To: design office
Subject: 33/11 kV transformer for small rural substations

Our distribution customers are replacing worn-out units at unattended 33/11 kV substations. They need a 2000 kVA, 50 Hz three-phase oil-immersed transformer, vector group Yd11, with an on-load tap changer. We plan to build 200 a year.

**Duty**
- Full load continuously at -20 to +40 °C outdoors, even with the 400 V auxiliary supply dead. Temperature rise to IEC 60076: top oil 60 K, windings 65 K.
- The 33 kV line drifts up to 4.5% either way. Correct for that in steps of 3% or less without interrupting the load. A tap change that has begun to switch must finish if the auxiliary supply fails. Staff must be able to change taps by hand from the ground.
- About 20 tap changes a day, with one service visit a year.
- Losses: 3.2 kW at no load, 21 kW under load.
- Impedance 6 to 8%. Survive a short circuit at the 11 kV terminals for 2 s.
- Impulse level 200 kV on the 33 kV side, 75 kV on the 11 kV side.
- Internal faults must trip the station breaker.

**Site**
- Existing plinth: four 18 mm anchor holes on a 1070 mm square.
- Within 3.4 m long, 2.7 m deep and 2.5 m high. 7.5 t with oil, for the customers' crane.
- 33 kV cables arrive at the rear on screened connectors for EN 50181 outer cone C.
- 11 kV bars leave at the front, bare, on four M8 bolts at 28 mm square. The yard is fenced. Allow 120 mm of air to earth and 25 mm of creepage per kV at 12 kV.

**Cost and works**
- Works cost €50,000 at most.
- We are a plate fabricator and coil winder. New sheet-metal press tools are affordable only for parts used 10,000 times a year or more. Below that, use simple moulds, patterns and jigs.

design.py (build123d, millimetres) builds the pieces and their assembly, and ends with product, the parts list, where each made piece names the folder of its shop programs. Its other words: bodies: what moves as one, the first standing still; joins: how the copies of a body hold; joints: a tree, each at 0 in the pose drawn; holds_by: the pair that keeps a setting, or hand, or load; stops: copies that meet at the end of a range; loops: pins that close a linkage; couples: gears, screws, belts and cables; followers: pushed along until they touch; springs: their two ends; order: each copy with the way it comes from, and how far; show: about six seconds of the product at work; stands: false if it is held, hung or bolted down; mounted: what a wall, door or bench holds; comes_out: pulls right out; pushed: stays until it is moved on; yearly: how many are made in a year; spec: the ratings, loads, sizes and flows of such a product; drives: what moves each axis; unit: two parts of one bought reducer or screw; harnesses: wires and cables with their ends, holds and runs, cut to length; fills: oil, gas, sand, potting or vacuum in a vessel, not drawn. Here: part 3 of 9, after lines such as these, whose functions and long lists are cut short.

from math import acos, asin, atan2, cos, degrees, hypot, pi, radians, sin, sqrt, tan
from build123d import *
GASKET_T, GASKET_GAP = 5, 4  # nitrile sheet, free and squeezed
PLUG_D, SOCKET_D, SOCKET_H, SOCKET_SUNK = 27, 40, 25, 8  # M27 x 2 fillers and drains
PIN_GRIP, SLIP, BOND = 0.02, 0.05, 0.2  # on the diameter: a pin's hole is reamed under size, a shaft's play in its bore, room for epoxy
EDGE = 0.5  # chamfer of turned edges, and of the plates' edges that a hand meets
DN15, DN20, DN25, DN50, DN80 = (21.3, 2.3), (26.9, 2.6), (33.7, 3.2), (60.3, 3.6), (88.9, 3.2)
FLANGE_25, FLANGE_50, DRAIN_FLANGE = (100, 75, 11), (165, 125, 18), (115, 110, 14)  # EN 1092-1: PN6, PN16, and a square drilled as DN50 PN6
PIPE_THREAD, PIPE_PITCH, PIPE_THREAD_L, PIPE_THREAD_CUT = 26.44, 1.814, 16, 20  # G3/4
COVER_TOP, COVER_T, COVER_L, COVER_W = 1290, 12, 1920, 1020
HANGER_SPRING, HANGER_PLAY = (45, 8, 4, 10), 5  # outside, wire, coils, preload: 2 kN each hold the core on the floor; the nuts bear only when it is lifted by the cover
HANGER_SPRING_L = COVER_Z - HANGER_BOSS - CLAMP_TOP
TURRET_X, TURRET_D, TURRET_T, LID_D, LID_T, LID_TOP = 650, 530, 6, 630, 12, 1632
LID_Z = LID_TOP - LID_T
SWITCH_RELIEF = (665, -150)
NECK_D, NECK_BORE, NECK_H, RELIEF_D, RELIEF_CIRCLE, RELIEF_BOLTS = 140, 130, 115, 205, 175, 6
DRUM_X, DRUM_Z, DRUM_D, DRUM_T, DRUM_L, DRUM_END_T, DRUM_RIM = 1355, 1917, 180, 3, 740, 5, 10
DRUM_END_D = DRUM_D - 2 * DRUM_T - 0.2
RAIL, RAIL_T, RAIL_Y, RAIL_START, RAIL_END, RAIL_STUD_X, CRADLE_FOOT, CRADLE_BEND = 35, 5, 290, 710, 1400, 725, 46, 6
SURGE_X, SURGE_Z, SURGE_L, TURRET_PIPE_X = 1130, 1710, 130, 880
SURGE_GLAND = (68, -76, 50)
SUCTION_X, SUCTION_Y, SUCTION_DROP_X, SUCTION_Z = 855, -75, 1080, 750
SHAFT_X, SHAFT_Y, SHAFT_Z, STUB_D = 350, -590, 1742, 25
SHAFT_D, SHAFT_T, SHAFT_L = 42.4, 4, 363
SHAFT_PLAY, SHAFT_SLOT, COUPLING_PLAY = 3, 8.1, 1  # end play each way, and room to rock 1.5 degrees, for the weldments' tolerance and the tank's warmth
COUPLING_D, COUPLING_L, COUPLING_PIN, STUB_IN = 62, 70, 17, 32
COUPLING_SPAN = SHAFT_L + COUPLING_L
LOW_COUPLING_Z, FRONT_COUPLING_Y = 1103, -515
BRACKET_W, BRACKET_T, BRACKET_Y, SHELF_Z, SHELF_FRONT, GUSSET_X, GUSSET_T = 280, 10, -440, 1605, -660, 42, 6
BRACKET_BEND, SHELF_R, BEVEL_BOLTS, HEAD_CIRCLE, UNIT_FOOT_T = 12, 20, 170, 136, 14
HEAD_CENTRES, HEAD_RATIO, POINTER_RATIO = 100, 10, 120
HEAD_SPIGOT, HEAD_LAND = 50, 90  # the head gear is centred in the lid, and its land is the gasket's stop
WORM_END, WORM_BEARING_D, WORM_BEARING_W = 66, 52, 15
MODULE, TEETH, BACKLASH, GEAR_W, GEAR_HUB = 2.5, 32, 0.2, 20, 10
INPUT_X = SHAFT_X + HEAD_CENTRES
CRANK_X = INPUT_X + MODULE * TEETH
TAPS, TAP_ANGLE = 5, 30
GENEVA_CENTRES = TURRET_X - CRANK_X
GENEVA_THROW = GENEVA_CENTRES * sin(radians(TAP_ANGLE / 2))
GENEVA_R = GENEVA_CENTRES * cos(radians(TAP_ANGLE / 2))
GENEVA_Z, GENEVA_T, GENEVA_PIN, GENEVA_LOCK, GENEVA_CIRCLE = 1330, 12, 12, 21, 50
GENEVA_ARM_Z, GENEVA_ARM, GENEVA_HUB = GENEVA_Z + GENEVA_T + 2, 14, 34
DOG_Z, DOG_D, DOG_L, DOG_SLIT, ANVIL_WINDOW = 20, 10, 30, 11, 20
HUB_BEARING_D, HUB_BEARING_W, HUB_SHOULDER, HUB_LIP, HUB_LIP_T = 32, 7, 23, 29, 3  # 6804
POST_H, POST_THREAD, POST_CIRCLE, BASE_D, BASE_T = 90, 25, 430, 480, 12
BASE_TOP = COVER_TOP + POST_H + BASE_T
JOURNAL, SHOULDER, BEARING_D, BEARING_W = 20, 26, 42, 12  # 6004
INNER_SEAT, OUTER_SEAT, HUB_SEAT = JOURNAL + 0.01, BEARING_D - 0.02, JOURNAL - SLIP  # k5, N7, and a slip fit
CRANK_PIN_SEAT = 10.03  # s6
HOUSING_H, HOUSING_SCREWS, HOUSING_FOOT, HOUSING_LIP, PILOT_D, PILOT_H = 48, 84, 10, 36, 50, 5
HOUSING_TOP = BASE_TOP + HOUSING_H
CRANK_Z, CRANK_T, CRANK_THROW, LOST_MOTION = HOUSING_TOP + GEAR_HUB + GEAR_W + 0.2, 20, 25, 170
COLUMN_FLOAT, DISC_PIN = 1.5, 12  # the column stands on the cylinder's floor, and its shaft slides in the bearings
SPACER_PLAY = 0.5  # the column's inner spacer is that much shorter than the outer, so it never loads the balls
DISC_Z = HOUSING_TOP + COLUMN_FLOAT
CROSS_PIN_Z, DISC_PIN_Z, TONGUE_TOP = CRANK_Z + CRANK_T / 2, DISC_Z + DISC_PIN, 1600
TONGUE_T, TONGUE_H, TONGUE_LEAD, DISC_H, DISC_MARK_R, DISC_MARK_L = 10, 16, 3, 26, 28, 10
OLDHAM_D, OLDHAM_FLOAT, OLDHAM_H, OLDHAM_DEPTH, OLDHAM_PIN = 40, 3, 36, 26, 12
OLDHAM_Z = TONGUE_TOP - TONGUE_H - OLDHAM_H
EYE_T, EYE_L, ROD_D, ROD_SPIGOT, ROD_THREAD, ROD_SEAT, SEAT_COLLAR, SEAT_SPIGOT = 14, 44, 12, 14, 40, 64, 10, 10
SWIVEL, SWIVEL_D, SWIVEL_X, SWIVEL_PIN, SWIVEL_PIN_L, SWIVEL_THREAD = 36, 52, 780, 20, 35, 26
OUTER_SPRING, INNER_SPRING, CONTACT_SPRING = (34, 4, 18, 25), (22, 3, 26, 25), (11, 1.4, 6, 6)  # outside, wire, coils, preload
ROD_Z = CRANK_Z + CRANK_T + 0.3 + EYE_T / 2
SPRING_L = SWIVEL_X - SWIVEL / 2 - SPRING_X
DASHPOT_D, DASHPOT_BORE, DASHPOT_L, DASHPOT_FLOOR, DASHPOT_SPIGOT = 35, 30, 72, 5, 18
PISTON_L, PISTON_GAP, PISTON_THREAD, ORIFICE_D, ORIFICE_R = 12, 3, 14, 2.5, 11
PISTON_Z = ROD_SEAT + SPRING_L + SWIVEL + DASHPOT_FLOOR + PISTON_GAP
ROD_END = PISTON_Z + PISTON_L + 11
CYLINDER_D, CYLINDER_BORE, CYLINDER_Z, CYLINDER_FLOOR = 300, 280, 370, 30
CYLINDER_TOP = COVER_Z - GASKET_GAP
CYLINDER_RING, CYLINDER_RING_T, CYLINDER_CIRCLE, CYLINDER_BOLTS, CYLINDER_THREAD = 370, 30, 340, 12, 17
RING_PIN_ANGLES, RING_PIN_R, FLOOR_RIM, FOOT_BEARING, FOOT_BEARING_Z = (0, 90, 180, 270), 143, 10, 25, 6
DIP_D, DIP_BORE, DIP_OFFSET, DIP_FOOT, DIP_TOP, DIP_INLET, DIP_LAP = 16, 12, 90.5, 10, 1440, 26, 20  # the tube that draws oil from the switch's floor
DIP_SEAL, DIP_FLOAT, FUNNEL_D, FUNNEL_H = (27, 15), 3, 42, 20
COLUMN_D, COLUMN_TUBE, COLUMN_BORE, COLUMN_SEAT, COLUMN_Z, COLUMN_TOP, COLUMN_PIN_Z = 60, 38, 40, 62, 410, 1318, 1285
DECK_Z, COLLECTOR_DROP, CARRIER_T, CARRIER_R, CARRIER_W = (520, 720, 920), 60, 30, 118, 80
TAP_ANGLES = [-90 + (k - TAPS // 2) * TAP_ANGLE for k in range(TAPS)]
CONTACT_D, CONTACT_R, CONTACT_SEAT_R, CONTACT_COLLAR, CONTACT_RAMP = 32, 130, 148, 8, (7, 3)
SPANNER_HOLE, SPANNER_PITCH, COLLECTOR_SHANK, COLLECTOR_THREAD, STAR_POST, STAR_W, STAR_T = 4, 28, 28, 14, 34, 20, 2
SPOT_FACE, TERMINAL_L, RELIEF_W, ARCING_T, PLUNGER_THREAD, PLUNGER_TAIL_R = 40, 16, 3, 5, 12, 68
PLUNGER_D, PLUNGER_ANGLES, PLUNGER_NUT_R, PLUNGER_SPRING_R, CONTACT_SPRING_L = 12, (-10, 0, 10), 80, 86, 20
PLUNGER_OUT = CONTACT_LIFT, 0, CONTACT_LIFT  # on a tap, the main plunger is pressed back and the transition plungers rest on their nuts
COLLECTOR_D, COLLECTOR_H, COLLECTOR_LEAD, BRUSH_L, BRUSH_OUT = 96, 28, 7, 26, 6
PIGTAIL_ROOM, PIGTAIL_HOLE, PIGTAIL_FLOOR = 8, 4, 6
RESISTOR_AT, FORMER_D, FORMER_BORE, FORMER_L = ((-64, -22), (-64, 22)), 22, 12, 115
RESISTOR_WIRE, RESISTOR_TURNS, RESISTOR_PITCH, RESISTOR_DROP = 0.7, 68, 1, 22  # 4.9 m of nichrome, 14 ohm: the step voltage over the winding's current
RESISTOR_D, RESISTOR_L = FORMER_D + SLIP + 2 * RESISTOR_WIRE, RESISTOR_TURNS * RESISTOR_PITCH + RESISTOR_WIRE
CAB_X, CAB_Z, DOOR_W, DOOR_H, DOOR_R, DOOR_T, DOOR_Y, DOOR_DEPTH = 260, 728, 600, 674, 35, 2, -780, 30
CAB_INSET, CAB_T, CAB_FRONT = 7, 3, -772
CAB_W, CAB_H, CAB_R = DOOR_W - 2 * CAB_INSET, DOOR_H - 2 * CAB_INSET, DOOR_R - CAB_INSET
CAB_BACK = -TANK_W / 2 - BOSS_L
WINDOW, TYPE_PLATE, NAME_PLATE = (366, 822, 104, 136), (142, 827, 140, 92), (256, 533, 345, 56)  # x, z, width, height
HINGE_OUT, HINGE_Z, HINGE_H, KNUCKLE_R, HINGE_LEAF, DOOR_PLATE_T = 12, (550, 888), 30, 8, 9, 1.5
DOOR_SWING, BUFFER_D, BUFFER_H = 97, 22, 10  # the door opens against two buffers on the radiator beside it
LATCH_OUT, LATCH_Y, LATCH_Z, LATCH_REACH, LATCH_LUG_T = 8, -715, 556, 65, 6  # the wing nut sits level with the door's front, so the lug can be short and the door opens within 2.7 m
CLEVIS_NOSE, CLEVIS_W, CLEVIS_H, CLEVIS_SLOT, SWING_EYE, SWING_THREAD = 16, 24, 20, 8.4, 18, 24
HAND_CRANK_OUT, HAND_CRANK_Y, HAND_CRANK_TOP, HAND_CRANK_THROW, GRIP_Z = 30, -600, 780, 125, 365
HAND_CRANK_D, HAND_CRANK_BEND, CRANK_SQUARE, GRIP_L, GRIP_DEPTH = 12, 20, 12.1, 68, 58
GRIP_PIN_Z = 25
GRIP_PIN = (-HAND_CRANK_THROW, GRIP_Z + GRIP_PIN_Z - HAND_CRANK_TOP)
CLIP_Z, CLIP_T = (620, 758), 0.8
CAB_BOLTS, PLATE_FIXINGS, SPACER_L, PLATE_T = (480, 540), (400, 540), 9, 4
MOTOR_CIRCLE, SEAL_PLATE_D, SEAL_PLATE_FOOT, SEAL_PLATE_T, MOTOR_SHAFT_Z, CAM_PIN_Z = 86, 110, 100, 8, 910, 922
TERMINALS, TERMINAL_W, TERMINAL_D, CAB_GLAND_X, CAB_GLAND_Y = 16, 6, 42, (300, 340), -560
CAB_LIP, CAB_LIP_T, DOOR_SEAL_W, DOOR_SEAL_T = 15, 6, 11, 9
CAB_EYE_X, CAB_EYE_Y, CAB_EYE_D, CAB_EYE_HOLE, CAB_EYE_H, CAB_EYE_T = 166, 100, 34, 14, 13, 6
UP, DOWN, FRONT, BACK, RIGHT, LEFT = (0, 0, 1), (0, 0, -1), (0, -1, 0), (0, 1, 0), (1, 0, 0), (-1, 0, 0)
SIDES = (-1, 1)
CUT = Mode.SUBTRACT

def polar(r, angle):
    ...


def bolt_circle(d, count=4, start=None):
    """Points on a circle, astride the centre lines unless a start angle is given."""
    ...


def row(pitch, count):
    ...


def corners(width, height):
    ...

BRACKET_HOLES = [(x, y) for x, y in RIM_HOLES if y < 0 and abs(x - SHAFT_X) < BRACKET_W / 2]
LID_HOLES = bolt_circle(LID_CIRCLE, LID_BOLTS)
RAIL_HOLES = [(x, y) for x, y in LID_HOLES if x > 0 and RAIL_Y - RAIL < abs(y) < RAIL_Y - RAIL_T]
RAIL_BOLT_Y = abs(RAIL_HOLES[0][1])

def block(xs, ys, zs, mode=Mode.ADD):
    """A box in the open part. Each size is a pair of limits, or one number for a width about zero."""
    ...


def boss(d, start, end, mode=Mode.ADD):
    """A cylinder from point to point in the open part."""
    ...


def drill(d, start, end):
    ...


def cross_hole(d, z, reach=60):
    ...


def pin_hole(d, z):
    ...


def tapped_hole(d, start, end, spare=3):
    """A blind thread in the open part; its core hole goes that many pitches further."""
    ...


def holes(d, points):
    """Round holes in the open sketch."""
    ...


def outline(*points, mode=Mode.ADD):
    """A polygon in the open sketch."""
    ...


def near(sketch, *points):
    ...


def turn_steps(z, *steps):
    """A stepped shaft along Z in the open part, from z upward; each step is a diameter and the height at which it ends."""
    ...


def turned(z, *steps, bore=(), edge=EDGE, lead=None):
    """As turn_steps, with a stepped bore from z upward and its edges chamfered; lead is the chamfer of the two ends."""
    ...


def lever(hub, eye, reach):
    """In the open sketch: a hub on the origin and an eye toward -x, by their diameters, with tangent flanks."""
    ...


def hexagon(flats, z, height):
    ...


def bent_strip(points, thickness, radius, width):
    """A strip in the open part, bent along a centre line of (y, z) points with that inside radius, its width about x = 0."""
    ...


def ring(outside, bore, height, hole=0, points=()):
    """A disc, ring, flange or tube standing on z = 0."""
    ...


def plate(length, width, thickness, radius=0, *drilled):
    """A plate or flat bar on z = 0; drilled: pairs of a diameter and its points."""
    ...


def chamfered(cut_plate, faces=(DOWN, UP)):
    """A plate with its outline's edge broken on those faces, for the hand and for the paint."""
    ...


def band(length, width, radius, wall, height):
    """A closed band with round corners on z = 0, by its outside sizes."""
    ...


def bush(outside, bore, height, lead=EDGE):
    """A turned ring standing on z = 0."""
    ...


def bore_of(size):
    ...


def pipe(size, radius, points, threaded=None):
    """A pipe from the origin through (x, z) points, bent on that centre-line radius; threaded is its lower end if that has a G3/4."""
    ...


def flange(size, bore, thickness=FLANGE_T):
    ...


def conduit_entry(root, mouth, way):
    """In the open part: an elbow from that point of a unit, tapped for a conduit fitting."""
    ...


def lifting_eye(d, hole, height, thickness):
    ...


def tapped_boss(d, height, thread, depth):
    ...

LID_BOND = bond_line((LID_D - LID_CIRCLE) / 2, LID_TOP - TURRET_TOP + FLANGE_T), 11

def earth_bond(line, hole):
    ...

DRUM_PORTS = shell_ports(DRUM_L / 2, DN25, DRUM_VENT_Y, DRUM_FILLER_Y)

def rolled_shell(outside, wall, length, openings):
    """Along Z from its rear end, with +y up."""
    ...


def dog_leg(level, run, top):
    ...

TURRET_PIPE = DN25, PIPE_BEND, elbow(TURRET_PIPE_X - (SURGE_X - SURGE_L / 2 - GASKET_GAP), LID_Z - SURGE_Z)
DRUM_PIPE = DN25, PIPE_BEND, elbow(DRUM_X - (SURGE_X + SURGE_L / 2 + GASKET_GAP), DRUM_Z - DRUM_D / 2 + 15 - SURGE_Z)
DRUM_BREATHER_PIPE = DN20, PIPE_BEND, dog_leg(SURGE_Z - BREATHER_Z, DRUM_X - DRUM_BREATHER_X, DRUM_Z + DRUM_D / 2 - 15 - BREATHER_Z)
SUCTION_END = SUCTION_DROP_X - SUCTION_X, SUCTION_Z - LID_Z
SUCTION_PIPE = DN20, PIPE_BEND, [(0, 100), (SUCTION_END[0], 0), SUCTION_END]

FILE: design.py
def make_turret_gasket():
    return ring(LID_D - 4, TURRET_D + 4, GASKET_T, 11, LID_HOLES)


def make_turret_lid():
    with BuildPart() as part:
        with BuildSketch():
            Circle(LID_D / 2)
            holes(12, LID_HOLES)
            holes(SOCKET_D + 0.4, [(0, DISC_MARK_R)])  # a window over the position disc
            with Locations((-TURRET_X, 0)):
                holes(NECK_D + 0.4, [SWITCH_RELIEF])
                holes(HEAD_SPIGOT, [(INPUT_X, 0)])
                holes(10, [(INPUT_X + x, y) for x, y in bolt_circle(HEAD_CIRCLE)])
                holes(DN25[0] + 0.4, [(TURRET_PIPE_X, 0)])
                holes(DN20[0] + 0.4, [(SUCTION_X, SUCTION_Y)])
        extrude(amount=LID_T)
    return chamfered(part.part)


def make_lid_bond():
    return earth_bond(*LID_BOND)


def make_turret_pipe():
    return pipe(*TURRET_PIPE)


def make_drum_pipe():
    return pipe(*DRUM_PIPE)


def make_surge_flange():
    return flange(FLANGE_25, DN25[0] + 0.4)


def make_surge_gasket():
    return flange(FLANGE_25, 28, GASKET_T)


def make_surge_relay():
    with BuildPart() as part:
        with BuildSketch(Plane.XY.offset(-70)):
            RectangleRounded(104, 110, 16)
        extrude(amount=220)
        with BuildSketch(Plane.XY.offset(150)):
            RectangleRounded(120, 124, 24)
        extrude(amount=36)
        fillet(part.edges().group_by(Axis.Z)[-1], 14)
        boss(FLANGE_25[0], (-SURGE_L / 2, 0, 0), (SURGE_L / 2, 0, 0))
        boss(84, (-88, 0, 132), (-40, 0, 132))  # terminal cover
        conduit_entry((30, -40, 90), SURGE_GLAND, DOWN)
        drill(26, (-SURGE_L / 2, 0, 0), (SURGE_L / 2, 0, 0))
        for s in SIDES:
            for u, v in bolt_circle(FLANGE_25[1]):
                drill(10, (s * SURGE_L / 2, u, v), (s * (SURGE_L / 2 - 20), u, v))
    return part.part


def make_suction_pipe():
    return pipe(*SUCTION_PIPE, threaded=SUCTION_END)


def cock(thread, male):
    """A small ball cock that hangs from z = 0, its lever toward +x; drawn as one piece"""
    with BuildPart() as part:
        turn_steps(-70, (20, -52), (38, 0), (thread, 16) if male else (36, 16))
        if not male:
            drill(thread, (0, 0, 0), (0, 0, 16))
        boss(14, (0, 0, -26), (0, -32, -26))
        block((-10, 60), (-36, -32), (-34, -18))
    return part.part


def make_suction_cock():
    return cock(PIPE_THREAD, male=False)


def make_drum_cock():
    return cock(PLUG_D, male=True)


def make_drum_shell():
    with BuildPart() as part:
        add(rolled_shell(DRUM_D, DRUM_T, DRUM_L, DRUM_PORTS))
        chamfer(part.faces().filter_by(Axis.Z).edges(), EDGE)  # its rims stand proud of the ends
    return part.part


def make_drum_end():
    return ring(DRUM_END_D, 0, DRUM_END_T)


def make_drum_back():
    return ring(DRUM_END_D, SOCKET_D + 0.4, DRUM_END_T)


def make_sight_glass():
    with BuildPart() as part:  # one shows the level of the switch's oil, one its position
        turn_steps(-16, (PLUG_D, 0), (36, 3))
        hexagon(32, 3, 9)
        for start, end in ((-16, 4), (9, 12)):
            drill(20, (0, 0, start), (0, 0, end))
    return part.part


def make_drum_breather_pipe():
    return pipe(*DRUM_BREATHER_PIPE, threaded=(0, 0))


def cradle_line():
    """A U whose legs end as tangents on the drum."""
    rise = DRUM_Z - LID_TOP - 1.5 * RAIL_T
    reach, radius = hypot(CRADLE_FOOT, rise), (DRUM_D + RAIL_T) / 2
    lean = asin(radius / reach) - atan2(CRADLE_FOOT, rise)
    leg = reach * cos(asin(radius / reach)) + 10
    tip = (CRADLE_FOOT + leg * sin(lean), RAIL_T / 2 + leg * cos(lean))
    return [(-tip[0], tip[1]), (-CRADLE_FOOT, RAIL_T / 2), (CRADLE_FOOT, RAIL_T / 2), tip]


def make_drum_cradle():
    with BuildPart() as part:
        bent_strip(cradle_line(), RAIL_T, CRADLE_BEND, RAIL - RAIL_T)
    return part.part


def drum_rail(hand):
    """An angle along X with its heel on the origin."""
    with BuildPart() as part:
        with BuildSketch(Plane.YZ):
            outline((0, 0), (hand * RAIL, 0), (hand * RAIL, RAIL_T), (hand * RAIL_T, RAIL_T), (hand * RAIL_T, RAIL), (0, RAIL))
        extrude(amount=RAIL_END - RAIL_START)
        with Locations(*[(x - RAIL_START, hand * (RAIL_Y - RAIL_BOLT_Y)) for x in (RAIL_STUD_X, TURRET_X + RAIL_HOLES[0][0])]):
            Hole(6)
    return part.part


def make_front_rail():
    return drum_rail(1)


def make_rear_rail():
    return drum_rail(-1)


# ================================================================ Drive shafts
def bracket_line():
    back, low, high = BRACKET_Y + BRACKET_T / 2 - SHAFT_Y, BRACKET_T / 2, SHELF_Z - COVER_TOP - BRACKET_T / 2
    return [(-COVER_W / 2 - SHAFT_Y, low), (back, low), (back, high), (SHELF_FRONT - SHAFT_Y, high)]


def make_gearbox_bracket():
    """A plate bent to a C; its origin is level with the cover's top, on the axis of the vertical shaft."""
    top = SHELF_Z - COVER_TOP
    with BuildPart() as part:
        bent_strip(bracket_line(), BRACKET_T, BRACKET_BEND, BRACKET_W)
        fillet(part.edges().filter_by(Axis.Z).group_by(Axis.Y)[0], SHELF_R)
        nose, toe = part.faces().filter_by(Axis.Y).sort_by(Axis.Y)[:2]
        chamfer(nose.edges().filter_by(Axis.X) + toe.edges().sort_by(Axis.Z)[1:], EDGE)  # from the shelf's nose it runs on down both sides
        drill(COUPLING_D + 4, (0, 0, top - BRACKET_T), (0, 0, top))
        for x in row(BEVEL_BOLTS, 2):
            drill(14, (x, 0, top - BRACKET_T), (x, 0, top))
        for x, y in BRACKET_HOLES:
            drill(14, (x - SHAFT_X, y - SHAFT_Y, 0), (x - SHAFT_X, y - SHAFT_Y, BRACKET_T))
    return part.part


def make_bracket_gusset():
    with BuildPart() as part:
        with BuildSketch():
            outline((-14, 0), (-200, 0), (-200, -12), (-12, -130), (0, -130), (0, -14))
        extrude(amount=GUSSET_T / 2, both=True)
    return part.part


def make_bevel_gearbox():
    """The origin is where its two shafts cross."""
    foot = SHELF_Z - SHAFT_Z
    with BuildPart() as part:
        Box(146, 130, 138)
        fillet(part.edges(), 8)
        turn_steps(foot - 55, (58, foot), (104, -69))
        with Locations((0, 0, foot)):
            add(plate(BEVEL_BOLTS + 36, 116, UNIT_FOOT_T, 30, (14, [(x, 0) for x in row(BEVEL_BOLTS, 2)])))
        boss(98, (0, -82, 0), (0, 70, 0))
        boss(54, (0, -94, 0), (0, -82, 0))
        for x, z in corners(128, 120):  # the front cover's ears and screws
            boss(24, (x, -68, z), (x, -52, z))
            boss(13, (x, -73, z), (x, -68, z))
        block(140, (-68, -65), 132)
        drill(STUB_D + 0.1, (0, -94, 0), (0, 70, 0))
        drill(STUB_D + 0.1, (0, 0, foot - 55), (0, 0, 0))
        Box(90.4, 90.4, 90.4, mode=CUT)
        drill(46, (0, -94, 0), (0, -87, 0))
    return part.part


def make_shaft_seal():
    return ring(46, STUB_D, 7)


def stub_shaft(length):
    """The shaft of a bought unit, from its end in the coupling at z = 0."""
    with BuildPart() as part:
        turn_steps(0, (STUB_D, length))
        cross_hole(SHAFT_SLOT, STUB_IN - COUPLING_PIN)
    return part.part


def bevel_shaft(apex, beyond):
    """A shaft with the pitch cone of its bevel wheel."""
    with BuildPart() as part:
        add(stub_shaft(apex + beyond))
        with Locations((0, 0, apex - 35)):
            Cone(44.9, 24.9, 20)
    return part.part


def make_bevel_input():
    return bevel_shaft(SHAFT_Z - (LOW_COUPLING_Z + COUPLING_SPAN - STUB_IN), -25)


def make_bevel_output():
    return bevel_shaft(FRONT_COUPLING_Y + STUB_IN - SHAFT_Y, 97)


COUPLING_PINS = COUPLING_PIN, COUPLING_L - COUPLING_PIN
SHAFT_PINS = COUPLING_L / 2 - COUPLING_PIN, SHAFT_L - COUPLING_L / 2 + COUPLING_PIN


def make_coupling():
    """A universal joint: the stub enters at z = 0, the tube at the other end, and each rocks on its own of two crossed pins."""
    stub_pin, tube_pin = COUPLING_PINS
    with BuildPart() as part:
        turned(0, (COUPLING_D, COUPLING_L), bore=[(STUB_D + COUPLING_PLAY, COUPLING_L / 2 - COUPLING_PLAY), (SHAFT_D + COUPLING_PLAY, COUPLING_L)], edge=1, lead=3)
        pin_hole(8, stub_pin)
        drill(8 - PIN_GRIP, (-COUPLING_D, 0, tube_pin), (COUPLING_D, 0, tube_pin))
    return part.part


def make_drive_shaft():
    with BuildPart() as part:
        add(ring(SHAFT_D, SHAFT_D - 2 * SHAFT_T, SHAFT_L - SHAFT_PLAY))
        cross_hole(SHAFT_SLOT, SHAFT_PINS[0])
        with BuildSketch(Plane.XZ), Locations((0, SHAFT_PINS[1])):
            SlotCenterToCenter(2 * SHAFT_PLAY, SHAFT_SLOT, rotation=90)
        extrude(amount=SHAFT_D, both=True, mode=CUT)
    return part.part


def make_head_gear():
    """Worm reducer on the lid; the origin is on the wheel's axis, level with the worm."""
    foot = LID_TOP + GASKET_GAP - SHAFT_Z
    with BuildPart() as part:
        turn_steps(foot - LID_T, (HEAD_SPIGOT - 0.2, foot - GASKET_GAP), (HEAD_LAND, foot), (160, foot + UNIT_FOOT_T), (90, -36), (190, 30), (110, 42))
        boss(84, (-HEAD_CENTRES, -75, 0), (-HEAD_CENTRES, 75, 0))
        for x, y in bolt_circle(HEAD_CIRCLE):
            drill(11, (x, y, foot), (x, y, foot + UNIT_FOOT_T))
        drill(36.1, (0, 0, foot - LID_T), (0, 0, 0))
        drill(183, (0, 0, -12.05), (0, 0, 12.05))
        drill(STUB_D + 0.1, (-HEAD_CENTRES, -75, 0), (-HEAD_CENTRES, WORM_END, 0))
        drill(WORM_BEARING_D + 0.1, (-HEAD_CENTRES, WORM_END - WORM_BEARING_W - 0.05, 0), (-HEAD_CENTRES, WORM_END, 0))
    return part.part


def make_head_gear_worm():
    length = WORM_END - (FRONT_COUPLING_Y + COUPLING_SPAN - STUB_IN)
    with BuildPart() as part:
        add(stub_shaft(length))
        turn_steps(length - WORM_BEARING_W, (WORM_BEARING_D, length))  # its thrust bearing
    return part.part


def make_head_gear_wheel():
    end = TONGUE_TOP - TONGUE_H + OLDHAM_FLOAT - SHAFT_Z
    with BuildPart() as part:
        turn_steps(end, (36, -12), (182, 12))
        Torus(HEAD_CENTRES, STUB_D / 2 + 0.1, mode=CUT)
        block(OLDHAM_D, TONGUE_T + 0.1, (end, end + TONGUE_H), CUT)  # slot for the floating coupling's tongue
    return part.part


def make_head_gasket():
    return ring(160, HEAD_LAND + 4, GASKET_T, 11, bolt_circle(HEAD_CIRCLE))


# ================================================================ Spring drive
def make_base_post():
    return tapped_boss(25, POST_H, 10, POST_THREAD)


AXES_X = [x - TURRET_X for x in (INPUT_X, CRANK_X, TURRET_X)]


def make_base_plate(pilot=PILOT_D):
    with BuildPart() as part:
        with BuildSketch():
            Circle(BASE_D / 2)
            holes(11, bolt_circle(POST_CIRCLE))
            holes(pilot, [(x, 0) for x in AXES_X])
            holes(8, [(x, y) for x in AXES_X for y in row(HOUSING_SCREWS, 2)])
            holes(20.2, [(SWIVEL_X - TURRET_X, 0)])
            holes(DIP_D + 2 * DIP_FLOAT, [(DIP_OFFSET, DIP_OFFSET)])
            holes(120, [(0, y) for y in row(300, 2)])  # oil and gas pass here
        extrude(amount=BASE_T)
    return part.part


def make_bearing_housing():
    """Its pilot sets the centres in the base plate; both bearings go in from above, a spacer between them."""
    with BuildPart() as part:
        add(plate(60, HOUSING_SCREWS + 22, HOUSING_FOOT, 12, (9, [(0, y) for y in row(HOUSING_SCREWS, 2)])))
        turn_steps(-PILOT_H, (PILOT_D - SLIP, 0), (58, HOUSING_H))
        Hole(HOUSING_LIP / 2)
        drill(OUTER_SEAT, (0, 0, 0), (0, 0, HOUSING_H))
    return part.part


def make_bearing_spacer():
    return bush(BEARING_D - 0.2, HOUSING_LIP, HOUSING_H - 2 * BEARING_W)


def make_column_spacer():
    return bush(SHOULDER, JOURNAL + 0.5, HOUSING_H - 2 * BEARING_W - SPACER_PLAY)


def make_bearing_outer():
    return ring(BEARING_D, 27.6, BEARING_W)


def make_bearing_inner():
    return ring(27, JOURNAL, BEARING_W)


def make_hub_bearing_outer():
    return ring(HUB_BEARING_D, 24.6, HUB_BEARING_W)


def make_hub_bearing_inner():
    return ring(24, JOURNAL, HUB_BEARING_W)


def make_input_shaft():
    """z = 0 on this and the next two shafts is the underside of the lower bearing."""
    with BuildPart() as part:
        turned(-8, (SHOULDER, 0), (INNER_SEAT, HOUSING_H), (HUB_SEAT, OLDHAM_Z + OLDHAM_DEPTH - 2 - BASE_TOP), lead=1)
        pin_hole(6, CROSS_PIN_Z - BASE_TOP)
        cross_hole(SHAFT_SLOT, OLDHAM_Z + OLDHAM_PIN - BASE_TOP)
    return part.part


def make_crank_shaft():
    low = GENEVA_ARM_Z - BASE_TOP
    with BuildPart() as part:
        turned(low, (INNER_SEAT, low + GENEVA_HUB), (HUB_SHOULDER, low + GENEVA_HUB + 3), (SHOULDER, 0), (INNER_SEAT, HOUSING_H - 1), (HUB_SEAT, CRANK_Z + CRANK_T - BASE_TOP), lead=1)
        drill(DOG_D - PIN_GRIP, (-JOURNAL, 0, low + DOG_Z), (JOURNAL, 0, low + DOG_Z))
        pin_hole(6, CROSS_PIN_Z - BASE_TOP)
    return part.part


def make_column_shaft():
    under, seat = COLUMN_TOP - BASE_TOP, GENEVA_Z - BASE_TOP
    with BuildPart() as part:
        turned(under - 60, (COLUMN_BORE - 0.1, under), (70, seat), (SHOULDER - SLIP, -COLUMN_FLOAT), (HUB_SEAT, DISC_Z + DISC_H - BASE_TOP), lead=2)
        for x, y in bolt_circle(GENEVA_CIRCLE):
            drill(8, (x, y, under), (x, y, seat))
        pin_hole(8, COLUMN_PIN_Z - BASE_TOP)
        pin_hole(6, DISC_PIN_Z - BASE_TOP)
    return part.part


def floating_coupling_blank():
    with BuildPart() as part:
        turned(0, (OLDHAM_D, OLDHAM_H + TONGUE_H))
        drill(JOURNAL + 2 * OLDHAM_FLOAT, (0, 0, 0), (0, 0, OLDHAM_DEPTH))
    return part.part


def make_floating_coupling():
    """An Oldham coupling: its pin slides along Y in the input shaft, and its bevelled tongue along X in the head gear's slot."""
    top, flank = OLDHAM_H + TONGUE_H, TONGUE_T / 2
    with BuildPart() as part:
        add(floating_coupling_blank())
        with BuildSketch(Plane.YZ):
            for s in SIDES:
                outline((s * OLDHAM_D, OLDHAM_H), (s * flank, OLDHAM_H), (s * flank, top - TONGUE_LEAD), (s * (flank - TONGUE_LEAD), top), (s * OLDHAM_D, top))
        extrude(amount=OLDHAM_D, both=True, mode=CUT)
        pin_hole(8, OLDHAM_PIN)
    return part.part


def gear_teeth(first):
    """Involute teeth of 20 degrees, each thinner by half the backlash; first is the angle of one tooth's middle."""
    pitch = MODULE * TEETH / 2
    base, root, tip = pitch * cos(radians(20)), pitch - 1.25 * MODULE, pitch + MODULE

    def half_tooth(r):
        involute = [tan(a) - a for a in (radians(20), acos(base / r))]
        return degrees((pi * MODULE - BACKLASH) / 2 / (2 * pitch) + involute[0] - involute[1])

    radii = [base + (tip - base) * k / 4 for k in range(5)]
    with BuildSketch(Plane.XY.offset(GEAR_HUB)) as teeth:
        with BuildLine():
            for k in range(TEETH):
                middle = first + k * 360 / TEETH
                for s in SIDES:
                    flank = [polar(r, middle + s * half_tooth(r)) for r in radii]
                    Line(polar(root, middle + s * half_tooth(base)), flank[0])
                    Spline(*flank)
                ThreePointArc(*[polar(tip, middle + s * half_tooth(tip)) for s in (-1, 0, 1)])
                ThreePointArc(*[polar(root, middle + a) for a in (half_tooth(base), 180 / TEETH, 360 / TEETH - half_tooth(base))])
        make_face()
    return teeth.sketch


GEAR_TOP, GEAR_TIP, CATCH_W, CATCH_DEPTH = GEAR_HUB + GEAR_W, MODULE * (TEETH + 2), 10.4, 12


def gear_blank(rim, upper_hub=False):
    steps = [(SHOULDER, GEAR_HUB), (rim, GEAR_TOP)] + [(40, GEAR_TOP + CRANK_T)] * upper_hub
    with BuildPart() as part:
        turn_steps(0, *steps)
        roots = part.edges().filter_by(GeomType.CIRCLE).filter_by_position(Axis.Z, GEAR_HUB, GEAR_TOP).filter_by(lambda edge: edge.radius < rim / 2 - 1)
        fillet(roots, 1)
        chamfer(part.edges().sort_by(Axis.Z)[0], EDGE)
        Hole(JOURNAL / 2)
    return part.part


def make_input_gear():
    teeth = gear_teeth(0)
    with BuildPart() as part:
        add(gear_blank(60, upper_hub=True))
        extrude(teeth, GEAR_W, dir=UP)
        Hole(JOURNAL / 2)
        pin_hole(6, CROSS_PIN_Z - HOUSING_TOP)
    return part.part


def make_driver_gear():
    """Runs free on the crank shaft. The ends of its slot are the two catches that push the crank pin; past dead centre the pin flies on to the other end.
    On a tap the pin rests midway, so either way the springs let go after 265 of the step's 360 degrees."""
    teeth = gear_teeth(180 / TEETH)
    with BuildPart() as part:
        add(gear_blank(60))
        extrude(teeth, GEAR_W, dir=UP)
        Hole(JOURNAL / 2)
        with BuildSketch(Plane.XY.offset(GEAR_TOP)):
            with BuildLine(mode=Mode.PRIVATE):
                arc = CenterArc((0, 0), CRANK_THROW, 180 - LOST_MOTION / 2, LOST_MOTION)
            SlotArc(arc, CATCH_W)
        extrude(amount=-CATCH_DEPTH, mode=CUT)
    return part.part


def make_spring_crank():
    with BuildPart() as part:
        with BuildSketch():
            lever(40, 24, CRANK_THROW)
            holes(JOURNAL, [(0, 0)])
            holes(10, [(-CRANK_THROW, 0)])
        extrude(amount=CRANK_T)
        pin_hole(6, CRANK_T / 2)
    return part.part


def make_crank_pin(stock=0):
    """stock stands on the two diameters that are ground: the seat in the crank, and the journal of the rod eye."""
    neck = CRANK_T + EYE_T + 0.6
    with BuildPart() as part:
        turned(1 - CATCH_DEPTH, (10 - SLIP, 0), (CRANK_PIN_SEAT + stock, CRANK_T), (ROD_D - SLIP + stock, neck), (18, neck + 3.4), edge=0.2, lead=EDGE)
        fillet(part.edges().filter_by(GeomType.CIRCLE).sort_by_distance((0, 0, neck))[0], EDGE)
    return part.part


def make_rod_eye():
    """This, the rod and the seat lie along Z from the crank pin."""
    with BuildPart() as part:
        with BuildSketch(Plane.XZ) as face:
            Circle(13)
            outline((-9, 0), (9, 0), (9, EYE_L), (-9, EYE_L))
            fillet(near(face, (-9, 9), (9, 9)), 8)
            Circle(ROD_D / 2, mode=CUT)
        extrude(amount=EYE_T / 2, both=True)
        tapped_hole(8, (0, 0, EYE_L), (0, 0, EYE_L - ROD_SPIGOT - 2))
    return part.part


def make_spring_rod():
    with BuildPart() as part:
        turned(EYE_L - ROD_SPIGOT, (8, EYE_L - RELIEF_W), (6.2, EYE_L), (ROD_D, EYE_L + ROD_THREAD), (ROD_D - 0.1, PISTON_Z), (8, ROD_END), lead=1)
    return part.part


def make_spring_seat():
    """Screwed along the rod to set the preload, and locked by a thin nut."""
    with BuildPart() as part:
        turned(ROD_SEAT - SEAT_COLLAR, (35, ROD_SEAT), (15.5, ROD_SEAT + SEAT_SPIGOT))
        drill(ROD_D, (0, 0, 0), (0, 0, ROD_SEAT))
        drill(ROD_D + 0.5, (0, 0, ROD_SEAT), (0, 0, ROD_SEAT + SEAT_SPIGOT))
    return part.part


def coil_spring(size, length):
    return ring(size[0], bore_of(size), length)


def make_hanger_spring():
    return coil_spring(HANGER_SPRING, HANGER_SPRING_L)


def make_outer_spring():
    return coil_spring(OUTER_SPRING, SPRING_L)


def make_inner_spring():
    return coil_spring(INNER_SPRING, SPRING_L)


def swivel_blank():
    with BuildPart() as part:
        turned(-SWIVEL / 2 - SWIVEL_PIN_L, (SWIVEL_PIN - SLIP, -SWIVEL / 2), (SWIVEL_D, SWIVEL / 2))
    return part.part

def make_swivel():
    with BuildPart() as part:
        add(swivel_blank())
        block(SWIVEL, 200, 200, Mode.INTERSECT)
        drill(DASHPOT_SPIGOT, (-SWIVEL, 0, 0), (SWIVEL, 0, 0))
    return part.part


def make_dashpot():
    """Its spigot, s6 in the swivel, guides the rod. The oil in its cup slows the change of contacts to 45 ms when hot, and spares the driver's slot the springs' blow."""
    with BuildPart() as part:
        turned(2 - SWIVEL, (DASHPOT_SPIGOT + 0.04, 0), (DASHPOT_D, DASHPOT_L), bore=[(ROD_D, DASHPOT_FLOOR), (DASHPOT_BORE, DASHPOT_L)])
    return part.part


def make_dashpot_piston():
    with BuildPart() as part:
        add(bush(DASHPOT_BORE - 0.2, 8 + SLIP, PISTON_L))
        with Locations((0, ORIFICE_R)):
            Hole(ORIFICE_D / 2)
    return part.part


def make_swivel_post():
    top = ROD_Z - SWIVEL / 2 - BASE_TOP
    with BuildPart() as part:
        turned(-BASE_T - 22, (20, 0), (44, top), lead=1.5)
        drill(SWIVEL_PIN, (0, 0, top - SWIVEL_PIN_L - 3), (0, 0, top))
    return part.part


def make_geneva_crank():
    """The arm lies above the wheel; the locking segment hangs beside it. The crank shaft's dog has half a turn of play in the slit,
    so in both directions the wheel stays locked while the springs charge, and moves only as they let go."""
    with BuildPart() as part:
        with BuildSketch():
            Circle(GENEVA_LOCK)
            holes(2 * GENEVA_R + 3, [(-GENEVA_CENTRES, 0)])
        extrude(amount=GENEVA_Z - GENEVA_ARM_Z)
        with BuildSketch():
            lever(2 * GENEVA_LOCK, 24, GENEVA_THROW)
        extrude(amount=GENEVA_ARM)
        boss(2 * GENEVA_LOCK, (0, 0, 0), (0, 0, GENEVA_HUB + HUB_LIP_T))
        Hole(HUB_LIP / 2)
        drill(HUB_BEARING_D - PIN_GRIP, (0, 0, GENEVA_Z - GENEVA_ARM_Z), (0, 0, GENEVA_HUB))  # one bore for both bearings; it hangs on the upper by its lip
        drill(GENEVA_PIN - PIN_GRIP, (-GENEVA_THROW, 0, 0), (-GENEVA_THROW, 0, GENEVA_ARM))
        block((-DOG_D / 2, GENEVA_LOCK), 2 * GENEVA_LOCK, (DOG_Z - DOG_SLIT / 2, DOG_Z + DOG_SLIT / 2), CUT)
        with BuildSketch(Plane.YZ), Locations((0, DOG_Z)):  # through this window an anvil backs the shaft as the dog is pressed in
            SlotOverall(ANVIL_WINDOW, DOG_SLIT)
        extrude(amount=-GENEVA_THROW, mode=CUT)
    return part.part


def make_geneva_wheel():
    """A slot between each two taps; past the end taps the pin meets the uncut rim."""
    with BuildPart() as part:
        with BuildSketch():
            Circle(GENEVA_R)
            holes(2 * GENEVA_LOCK + 1, [polar(GENEVA_CENTRES, 180 + a) for a in row(TAP_ANGLE, TAPS)])
            for a in row(TAP_ANGLE, TAPS - 1):
                with Locations(polar(GENEVA_CENTRES, 180 + a)):
                    SlotCenterToCenter(2 * GENEVA_THROW + 2, GENEVA_PIN + 0.6, rotation=a, mode=CUT)
            holes(SHOULDER, [(0, 0)])
            holes(9, bolt_circle(GENEVA_CIRCLE))
        extrude(amount=GENEVA_T)
    return part.part


def make_position_disc():
    with BuildPart() as part:
        turned(0, (SHOULDER, 3), (40, DISC_H - 4), (70, DISC_H), bore=[(JOURNAL, DISC_H)])
        pin_hole(6, DISC_PIN)
        with BuildSketch(Plane.XY.offset(DISC_H)), PolarLocations(DISC_MARK_R, TAPS, TAP_ANGLES[0] + 180, TAPS * TAP_ANGLE):
            SlotCenterToCenter(DISC_MARK_L, 2)
        extrude(amount=-EDGE, mode=CUT)
    return part.part


# ================================================================ Selector switch
WALL_CONTACTS = [(a, z) for z in DECK_Z for a in TAP_ANGLES]
WALL_COLLECTORS = [(TAP_ANGLES[TAPS // 2], z - COLLECTOR_DROP) for z in DECK_Z]


def ring_pin_holes(z):
    """They end blind in the cylinder's wall, which stays oil tight."""
    for angle in RING_PIN_ANGLES:
        drill(8 - PIN_GRIP, (*polar(RING_PIN_R, angle), z), (*polar(CYLINDER_RING, angle), z))


def make_switch_cylinder():
    with BuildPart() as part:
        add(ring(CYLINDER_D, CYLINDER_BORE, CYLINDER_TOP - CYLINDER_Z))
        for angle, z in WALL_CONTACTS + WALL_COLLECTORS:
            outside = (*polar(CYLINDER_D, angle), z - CYLINDER_Z)
            drill(CONTACT_D, (*polar(CONTACT_R, angle), z - CYLINDER_Z), outside)
            drill(SPOT_FACE, (*polar(CONTACT_SEAT_R, angle), z - CYLINDER_Z), outside)
        ring_pin_holes(CYLINDER_TOP - CYLINDER_RING_T / 2 - CYLINDER_Z)
    return part.part


def make_cylinder_ring():
    with BuildPart() as part:
        add(ring(CYLINDER_RING, CYLINDER_D + BOND, CYLINDER_RING_T))
        for x, y in bolt_circle(CYLINDER_CIRCLE, CYLINDER_BOLTS):  # blind, to keep the switch's oil from the tank's
            tapped_hole(10, (x, y, CYLINDER_RING_T), (x, y, CYLINDER_RING_T - CYLINDER_THREAD))
        ring_pin_holes(CYLINDER_RING_T / 2)
    return part.part


def make_cylinder_gasket():
    return ring(CYLINDER_RING, CYLINDER_BORE, GASKET_T, 11, bolt_circle(CYLINDER_CIRCLE, CYLINDER_BOLTS))


def make_cylinder_floor():
    with BuildPart() as part:
        turn_steps(-FLOOR_RIM, (CYLINDER_D, 0), (CYLINDER_BORE - BOND, CYLINDER_FLOOR))
        drill(FOOT_BEARING, (0, 0, FOOT_BEARING_Z), (0, 0, CYLINDER_FLOOR))
        drill(DIP_D + BOND, (DIP_OFFSET, DIP_OFFSET, DIP_FOOT), (DIP_OFFSET, DIP_OFFSET, CYLINDER_FLOOR))
    return part.part


DIP_L, DIP_WAY = DIP_TOP - CYLINDER_Z - DIP_FOOT, (SUCTION_X - TURRET_X - DIP_OFFSET, SUCTION_Y - DIP_OFFSET)
DIP_PIPE = DN15, 45, dog_leg(150, hypot(*DIP_WAY), LID_Z + 10 - (DIP_TOP - DIP_LAP))


def make_dip_tube():
    with BuildPart() as part:
        add(ring(DIP_D, DIP_BORE, DIP_L))
        cross_hole(8, DIP_INLET)
    return part.part


def make_dip_seal():
    """Stretched over the dip tube. Drawn as the funnel presses it; it is 4 longer when free."""
    return ring(*DIP_SEAL, DIP_TOP - DIP_LAP - FUNNEL_H / 2 - BASE_TOP)


def make_dip_funnel():
    """Hangs under z = 0 on the dip pipe, and finds the dip tube from 10 to either side."""
    throat = (DIP_D + 1) / 2
    with BuildPart() as part:
        with BuildSketch(Plane.XZ):
            outline((throat, 0), (DIP_SEAL[0] - throat, -FUNNEL_H), (FUNNEL_D / 2, -FUNNEL_H), (FUNNEL_D / 2, 0))
        revolve(axis=Axis.Z)
    return part.part


def make_dip_pipe():
    """Hangs from the suction pipe, and slips over the dip tube onto its seal as the lid goes on."""
    return pipe(*DIP_PIPE)


def make_contact_column():
    """Wound tube, bored at both ends for its journals."""
    length = COLUMN_TOP - COLUMN_Z
    with BuildPart() as part:
        add(ring(COLUMN_D, COLUMN_TUBE, length))
        for start, end in ((0, COLUMN_SEAT), (length, length - COLUMN_SEAT)):
            drill(COLUMN_BORE, (0, 0, start), (0, 0, end))
        pin_hole(8, COLUMN_PIN_Z - COLUMN_Z)
        for z in DECK_Z:
            drill(8 - PIN_GRIP, (-COLUMN_D, 0, z - COLUMN_Z), (COLUMN_D, 0, z - COLUMN_Z))
    return part.part


def make_column_journal():
    with BuildPart() as part:
        turned(-30, (FOOT_BEARING - 0.15, CYLINDER_Z + CYLINDER_FLOOR - COLUMN_Z), (COLUMN_D, 0), (COLUMN_BORE - BOND, 30), lead=2)
    return part.part


def make_contact_carrier():
    """The main plunger points along +x, with a transition plunger to each side; the resistors hang behind the column."""
    with BuildPart() as part:
        with BuildSketch() as face:
            outline(*[(x, s * y) for s in SIDES for x, y in ((CARRIER_R, 18), (111, CARRIER_W / 2), (-84, CARRIER_W / 2))[::s]])
            fillet(face.vertices(), 8)
            holes(COLUMN_D + 0.1, [(0, 0)])
            holes(FORMER_D + BOND, RESISTOR_AT)
            step = PLUNGER_ANGLES[-1]
            seats = [polar(PLUNGER_NUT_R / cos(radians(off)), a) for a, off in ((-2 * step, step), (-step / 2, step / 2), (step / 2, step / 2), (2 * step, step))]
            window = [(48, seats[0][1]), *seats, (48, seats[-1][1])]
            outline(*window, mode=CUT)
            fillet(near(face, *window), 4.5)
        extrude(amount=CARRIER_T / 2, both=True)
        for a, out in zip(PLUNGER_ANGLES, PLUNGER_OUT):
            drill(6.2, (*polar(PLUNGER_NUT_R - 2, a), 0), (*polar(CONTACT_R, a), 0))
            drill(PLUNGER_D, (*polar(PLUNGER_SPRING_R + out, a), 0), (*polar(CONTACT_R, a), 0))
        pin_hole(8, 0)
    return part.part


def make_contact_plunger():
    """z = 0 is the shoulder on which its spring presses."""
    shoulder = PLUNGER_SPRING_R + CONTACT_SPRING_L
    with BuildPart() as part:
        turned(PLUNGER_TAIL_R - shoulder, (6, 0), (PLUNGER_D - 0.1, CONTACT_R - ARCING_T - shoulder))
    return part.part


def make_arcing_tip():
    with BuildPart() as part:
        turn_steps(-ARCING_T, (PLUNGER_D - 0.1, 0))
        fillet(part.edges().sort_by(Axis.Z)[-1], 4)
    return part.part


def make_arcing_face():
    """Its ramp lifts the plungers as they run on."""
    r, (run, rise) = CONTACT_D / 2 - 0.2, CONTACT_RAMP
    with BuildPart() as part:
        with BuildSketch(Plane.XZ):
            outline((0, 0), (r - run, 0), (r, rise), (r, ARCING_T), (0, ARCING_T))
        revolve(axis=Axis.Z)
    return part.part


def make_contact_spring():
    return coil_spring(CONTACT_SPRING, CONTACT_SPRING_L)


def make_resistor_former():
    return ring(FORMER_D, FORMER_BORE, FORMER_L)


def make_resistor():
    """One layer of bare wire, cemented on its former."""
    return ring(RESISTOR_D, RESISTOR_D - 2 * RESISTOR_WIRE, RESISTOR_L)


def make_collector_ring():
    """Its chamfers press the brushes back as the column is lowered or lifted."""
    return bush(COLLECTOR_D, COLUMN_D + 0.1, COLLECTOR_H, lead=COLLECTOR_LEAD)


def wall_stud(inner_r, shank=(), post=0):
    """In the open part: a stud that a pin spanner screws into the cylinder's wall, on thread sealant. Its collar is on z = 0, and its M10 terminal on a post of that height."""
    seat = CONTACT_COLLAR + post
    body = [*shank, (CONTACT_D, -RELIEF_W), (CONTACT_D - 2, 0), (SPOT_FACE - 2, CONTACT_COLLAR)] + [(STAR_W, seat)] * bool(post)
    turned(inner_r - CONTACT_SEAT_R, *body, (7.8, seat + RELIEF_W), (10, seat + TERMINAL_L), lead=1)
    for x in row(SPANNER_PITCH, 2):
        drill(SPANNER_HOLE, (x, 0, CONTACT_COLLAR), (x, 0, CONTACT_COLLAR - SPANNER_HOLE))


def make_fixed_contact():
    with BuildPart() as part:
        wall_stud(CONTACT_R + ARCING_T)
    return part.part


def make_star_bar():
    """Joins the three collectors: the star point of the HV windings."""
    return plate(STAR_W, DECK_Z[-1] - DECK_Z[0] + 30, STAR_T, 8, (10.5, [(0, z - DECK_Z[1]) for z in DECK_Z]))


def make_collector_stud():
    with BuildPart() as part:
        wall_stud(COLLECTOR_D / 2 + BRUSH_OUT, [(COLLECTOR_SHANK, -COLLECTOR_THREAD)], STAR_POST)
        drill(PLUNGER_D, (0, 0, -CONTACT_SEAT_R), (0, 0, COLLECTOR_D / 2 + BRUSH_L + CONTACT_SPRING_L - CONTACT_SEAT_R))
        drill(PIGTAIL_ROOM, (0, 0, -CONTACT_SEAT_R), (0, 0, PIGTAIL_FLOOR))
        Hole(PIGTAIL_HOLE / 2)
    return part.part


def make_collector_brush():
    with BuildPart() as part:
        turned(0, (PLUNGER_D - 0.1, BRUSH_L), lead=0.3)
    return part.part


# ================================================================ Drive cabinet
def make_cabinet_back():
    return plate(CAB_W, CAB_H, CAB_T, CAB_R, (13, corners(*CAB_BOLTS)))


def make_cabinet_wrapper():
    start = CAB_BACK - CAB_T
    with BuildPart() as part:
        add(band(CAB_W, CAB_H, CAB_R, CAB_T, start - CAB_FRONT))
        for d, (x, y) in [(STUB_D + 5, (0, 0)), *[(9, p) for p in bolt_circle(MOTOR_CIRCLE)]]:
            drill(d, (SHAFT_X - CAB_X + x, 0, start - SHAFT_Y + y), (SHAFT_X - CAB_X + x, CAB_H, start - SHAFT_Y + y))
        for x in CAB_GLAND_X:
            drill(16.3, (x - CAB_X, 0, start - CAB_GLAND_Y), (x - CAB_X, -CAB_H, start - CAB_GLAND_Y))
        for z in CLIP_Z:
            drill(5, (0, z - CAB_Z, start - HAND_CRANK_Y), (CAB_W, z - CAB_Z, start - HAND_CRANK_Y))
    return part.part


def make_cabinet_lip():
    return band(CAB_W - 2 * CAB_T, CAB_H - 2 * CAB_T, CAB_R - CAB_T, CAB_LIP, CAB_LIP_T)  # the door's seal presses on it


def make_cabinet_eye():
    return lifting_eye(CAB_EYE_D, CAB_EYE_HOLE, CAB_EYE_H, CAB_EYE_T)


def make_door_panel():
    x, z, width, height = WINDOW
    with BuildPart() as part:
        with BuildSketch():
            RectangleRounded(DOOR_W, DOOR_H, DOOR_R)
            with Locations((x - CAB_X, z - CAB_Z)):
                RectangleRounded(width, height, 6, mode=CUT)
        extrude(amount=DOOR_T)
    return chamfered(part.part, [UP])


def make_door_skirt():
    return band(DOOR_W, DOOR_H, DOOR_R, DOOR_T, DOOR_DEPTH - DOOR_T)


def make_door_seal():
    """Drawn free; the door squeezes it by a third."""
    inset = CAB_T + (CAB_LIP - DOOR_SEAL_W) / 2
    return band(CAB_W - 2 * inset, CAB_H - 2 * inset, CAB_R - inset, DOOR_SEAL_W, DOOR_SEAL_T)


def make_window_pane():
    return plate(WINDOW[2] + 24, WINDOW[3] + 24, 4)


def make_type_plate():
    return chamfered(plate(*TYPE_PLATE[2:], DOOR_PLATE_T, 3), [UP])


def make_name_plate():
    return chamfered(plate(*NAME_PLATE[2:], DOOR_PLATE_T, 3), [UP])


def make_cabinet_hinge():
    """Hangs under z = 0."""
    wall, r = -HINGE_OUT - CAB_INSET, KNUCKLE_R
    with BuildPart() as part:
        with BuildSketch() as face:
            Circle(r)
            outline((wall, 2), (0, 2), (0, r), (wall, r))
            fillet(near(face, (-r, 2)), 6.5)
        extrude(amount=-HINGE_H)
        Hole((8 - PIN_GRIP) / 2)
    return part.part


def make_door_hinge():
    r = KNUCKLE_R
    with BuildPart() as part:
        with BuildSketch():
            Circle(r)
            outline((-HINGE_OUT, 0), (-HINGE_OUT, -HINGE_LEAF), (0, -HINGE_LEAF), polar(r, degrees(acos(r / HINGE_LEAF)) - 90), polar(r, 180 - degrees(acos(r / HINGE_OUT))))
        extrude(amount=HINGE_H)
        Hole(4.1)
    return part.part


def make_door_buffer():
    return ring(BUFFER_D, 0, BUFFER_H)


def make_latch_clevis():
    """The ledge in its nose stops the swing bolt."""
    with BuildPart() as part:
        block((-CLEVIS_NOSE, LATCH_OUT + CAB_INSET), CLEVIS_W, CLEVIS_H)
        with BuildSketch(Plane.XZ):
            RectangleRounded(SWING_EYE + 6, CLEVIS_SLOT, 3.4)
        extrude(amount=CLEVIS_W / 2, both=True, mode=CUT)
        block((-CLEVIS_NOSE, 0), (-CLEVIS_W / 2, 4), CLEVIS_SLOT, CUT)
        Hole((6 - PIN_GRIP) / 2)
    return part.part


def make_swing_bolt():
    with BuildPart() as part:
        turned(-SWING_EYE / 2, (16, SWING_EYE / 2), lead=3.5)
        turned(0, (8, LATCH_REACH + 18), lead=1)
        block(16, 8, 200, Mode.INTERSECT)
        cross_hole(6.1, 0)
    return part.part


def make_latch_lug():
    with BuildPart() as part:
        with BuildSketch():
            outline((-4, -12), (LATCH_OUT, -22), (LATCH_OUT, 22), (-4, 12))
            with Locations((-16, 0)):
                SlotOverall(40, 8.6, mode=CUT)
        extrude(amount=LATCH_LUG_T)
    return part.part


def hand_crank_line():
    """The (y, z) centre line, hanging from the square socket at the origin."""
    knee = 520 - HAND_CRANK_TOP
    return [(0, 0), (0, knee), (-HAND_CRANK_THROW, knee), (-HAND_CRANK_THROW, GRIP_Z + GRIP_L - GRIP_DEPTH - HAND_CRANK_TOP)]


def make_hand_crank():
    with BuildPart() as part:
        with BuildLine(Plane.YZ):
            FilletPolyline(*hand_crank_line(), radius=HAND_CRANK_BEND)
        with BuildSketch():
            Circle(HAND_CRANK_D / 2)
        sweep()
        drill(4 - PIN_GRIP, (-HAND_CRANK_D, *GRIP_PIN), (HAND_CRANK_D, *GRIP_PIN))
    return part.part


def make_crank_socket():
    with BuildPart() as part:
        turned(-15, (22, 25), lead=1)
        Hole(CRANK_SQUARE / 2 + 0.1)
        block(CRANK_SQUARE, CRANK_SQUARE, 60, CUT)
    return part.part


def make_crank_grip():
    with BuildPart() as part:
        turn_steps(0, (25, GRIP_L))
        fillet(part.edges().filter_by(GeomType.CIRCLE), 5)
        drill(HAND_CRANK_D - 0.2, (0, 0, GRIP_L - GRIP_DEPTH), (0, 0, GRIP_L))
        pin_hole(4, GRIP_PIN_Z)
    return part.part


def make_crank_clip():
    with BuildPart() as part:
        with BuildSketch(Plane.XZ):
            Rectangle(12, HAND_CRANK_OUT + 8, align=(Align.CENTER, Align.MIN))
            with Locations((0, HAND_CRANK_OUT)):
                Circle(6.8)
                Circle(6, mode=CUT)
            with Locations((0, CLIP_T)):
                Rectangle(12 - 2 * CLIP_T, HAND_CRANK_OUT + 8, align=(Align.CENTER, Align.MIN), mode=CUT)
        extrude(amount=7, both=True)
        Hole(2.75)
    return part.part


def make_seal_plate():
    with BuildPart() as part:
        turned(0, (SEAL_PLATE_FOOT, GASKET_GAP), (SEAL_PLATE_D, SEAL_PLATE_T), (60, 30), bore=[(STUB_D + 2, 23), (46, 30)])  # seal 25 x 46 x 7
        with Locations(*bolt_circle(MOTOR_CIRCLE)):
            Hole(4.5)
    return part.part


def make_roof_gasket():
    return ring(SEAL_PLATE_D, SEAL_PLATE_FOOT, GASKET_T)
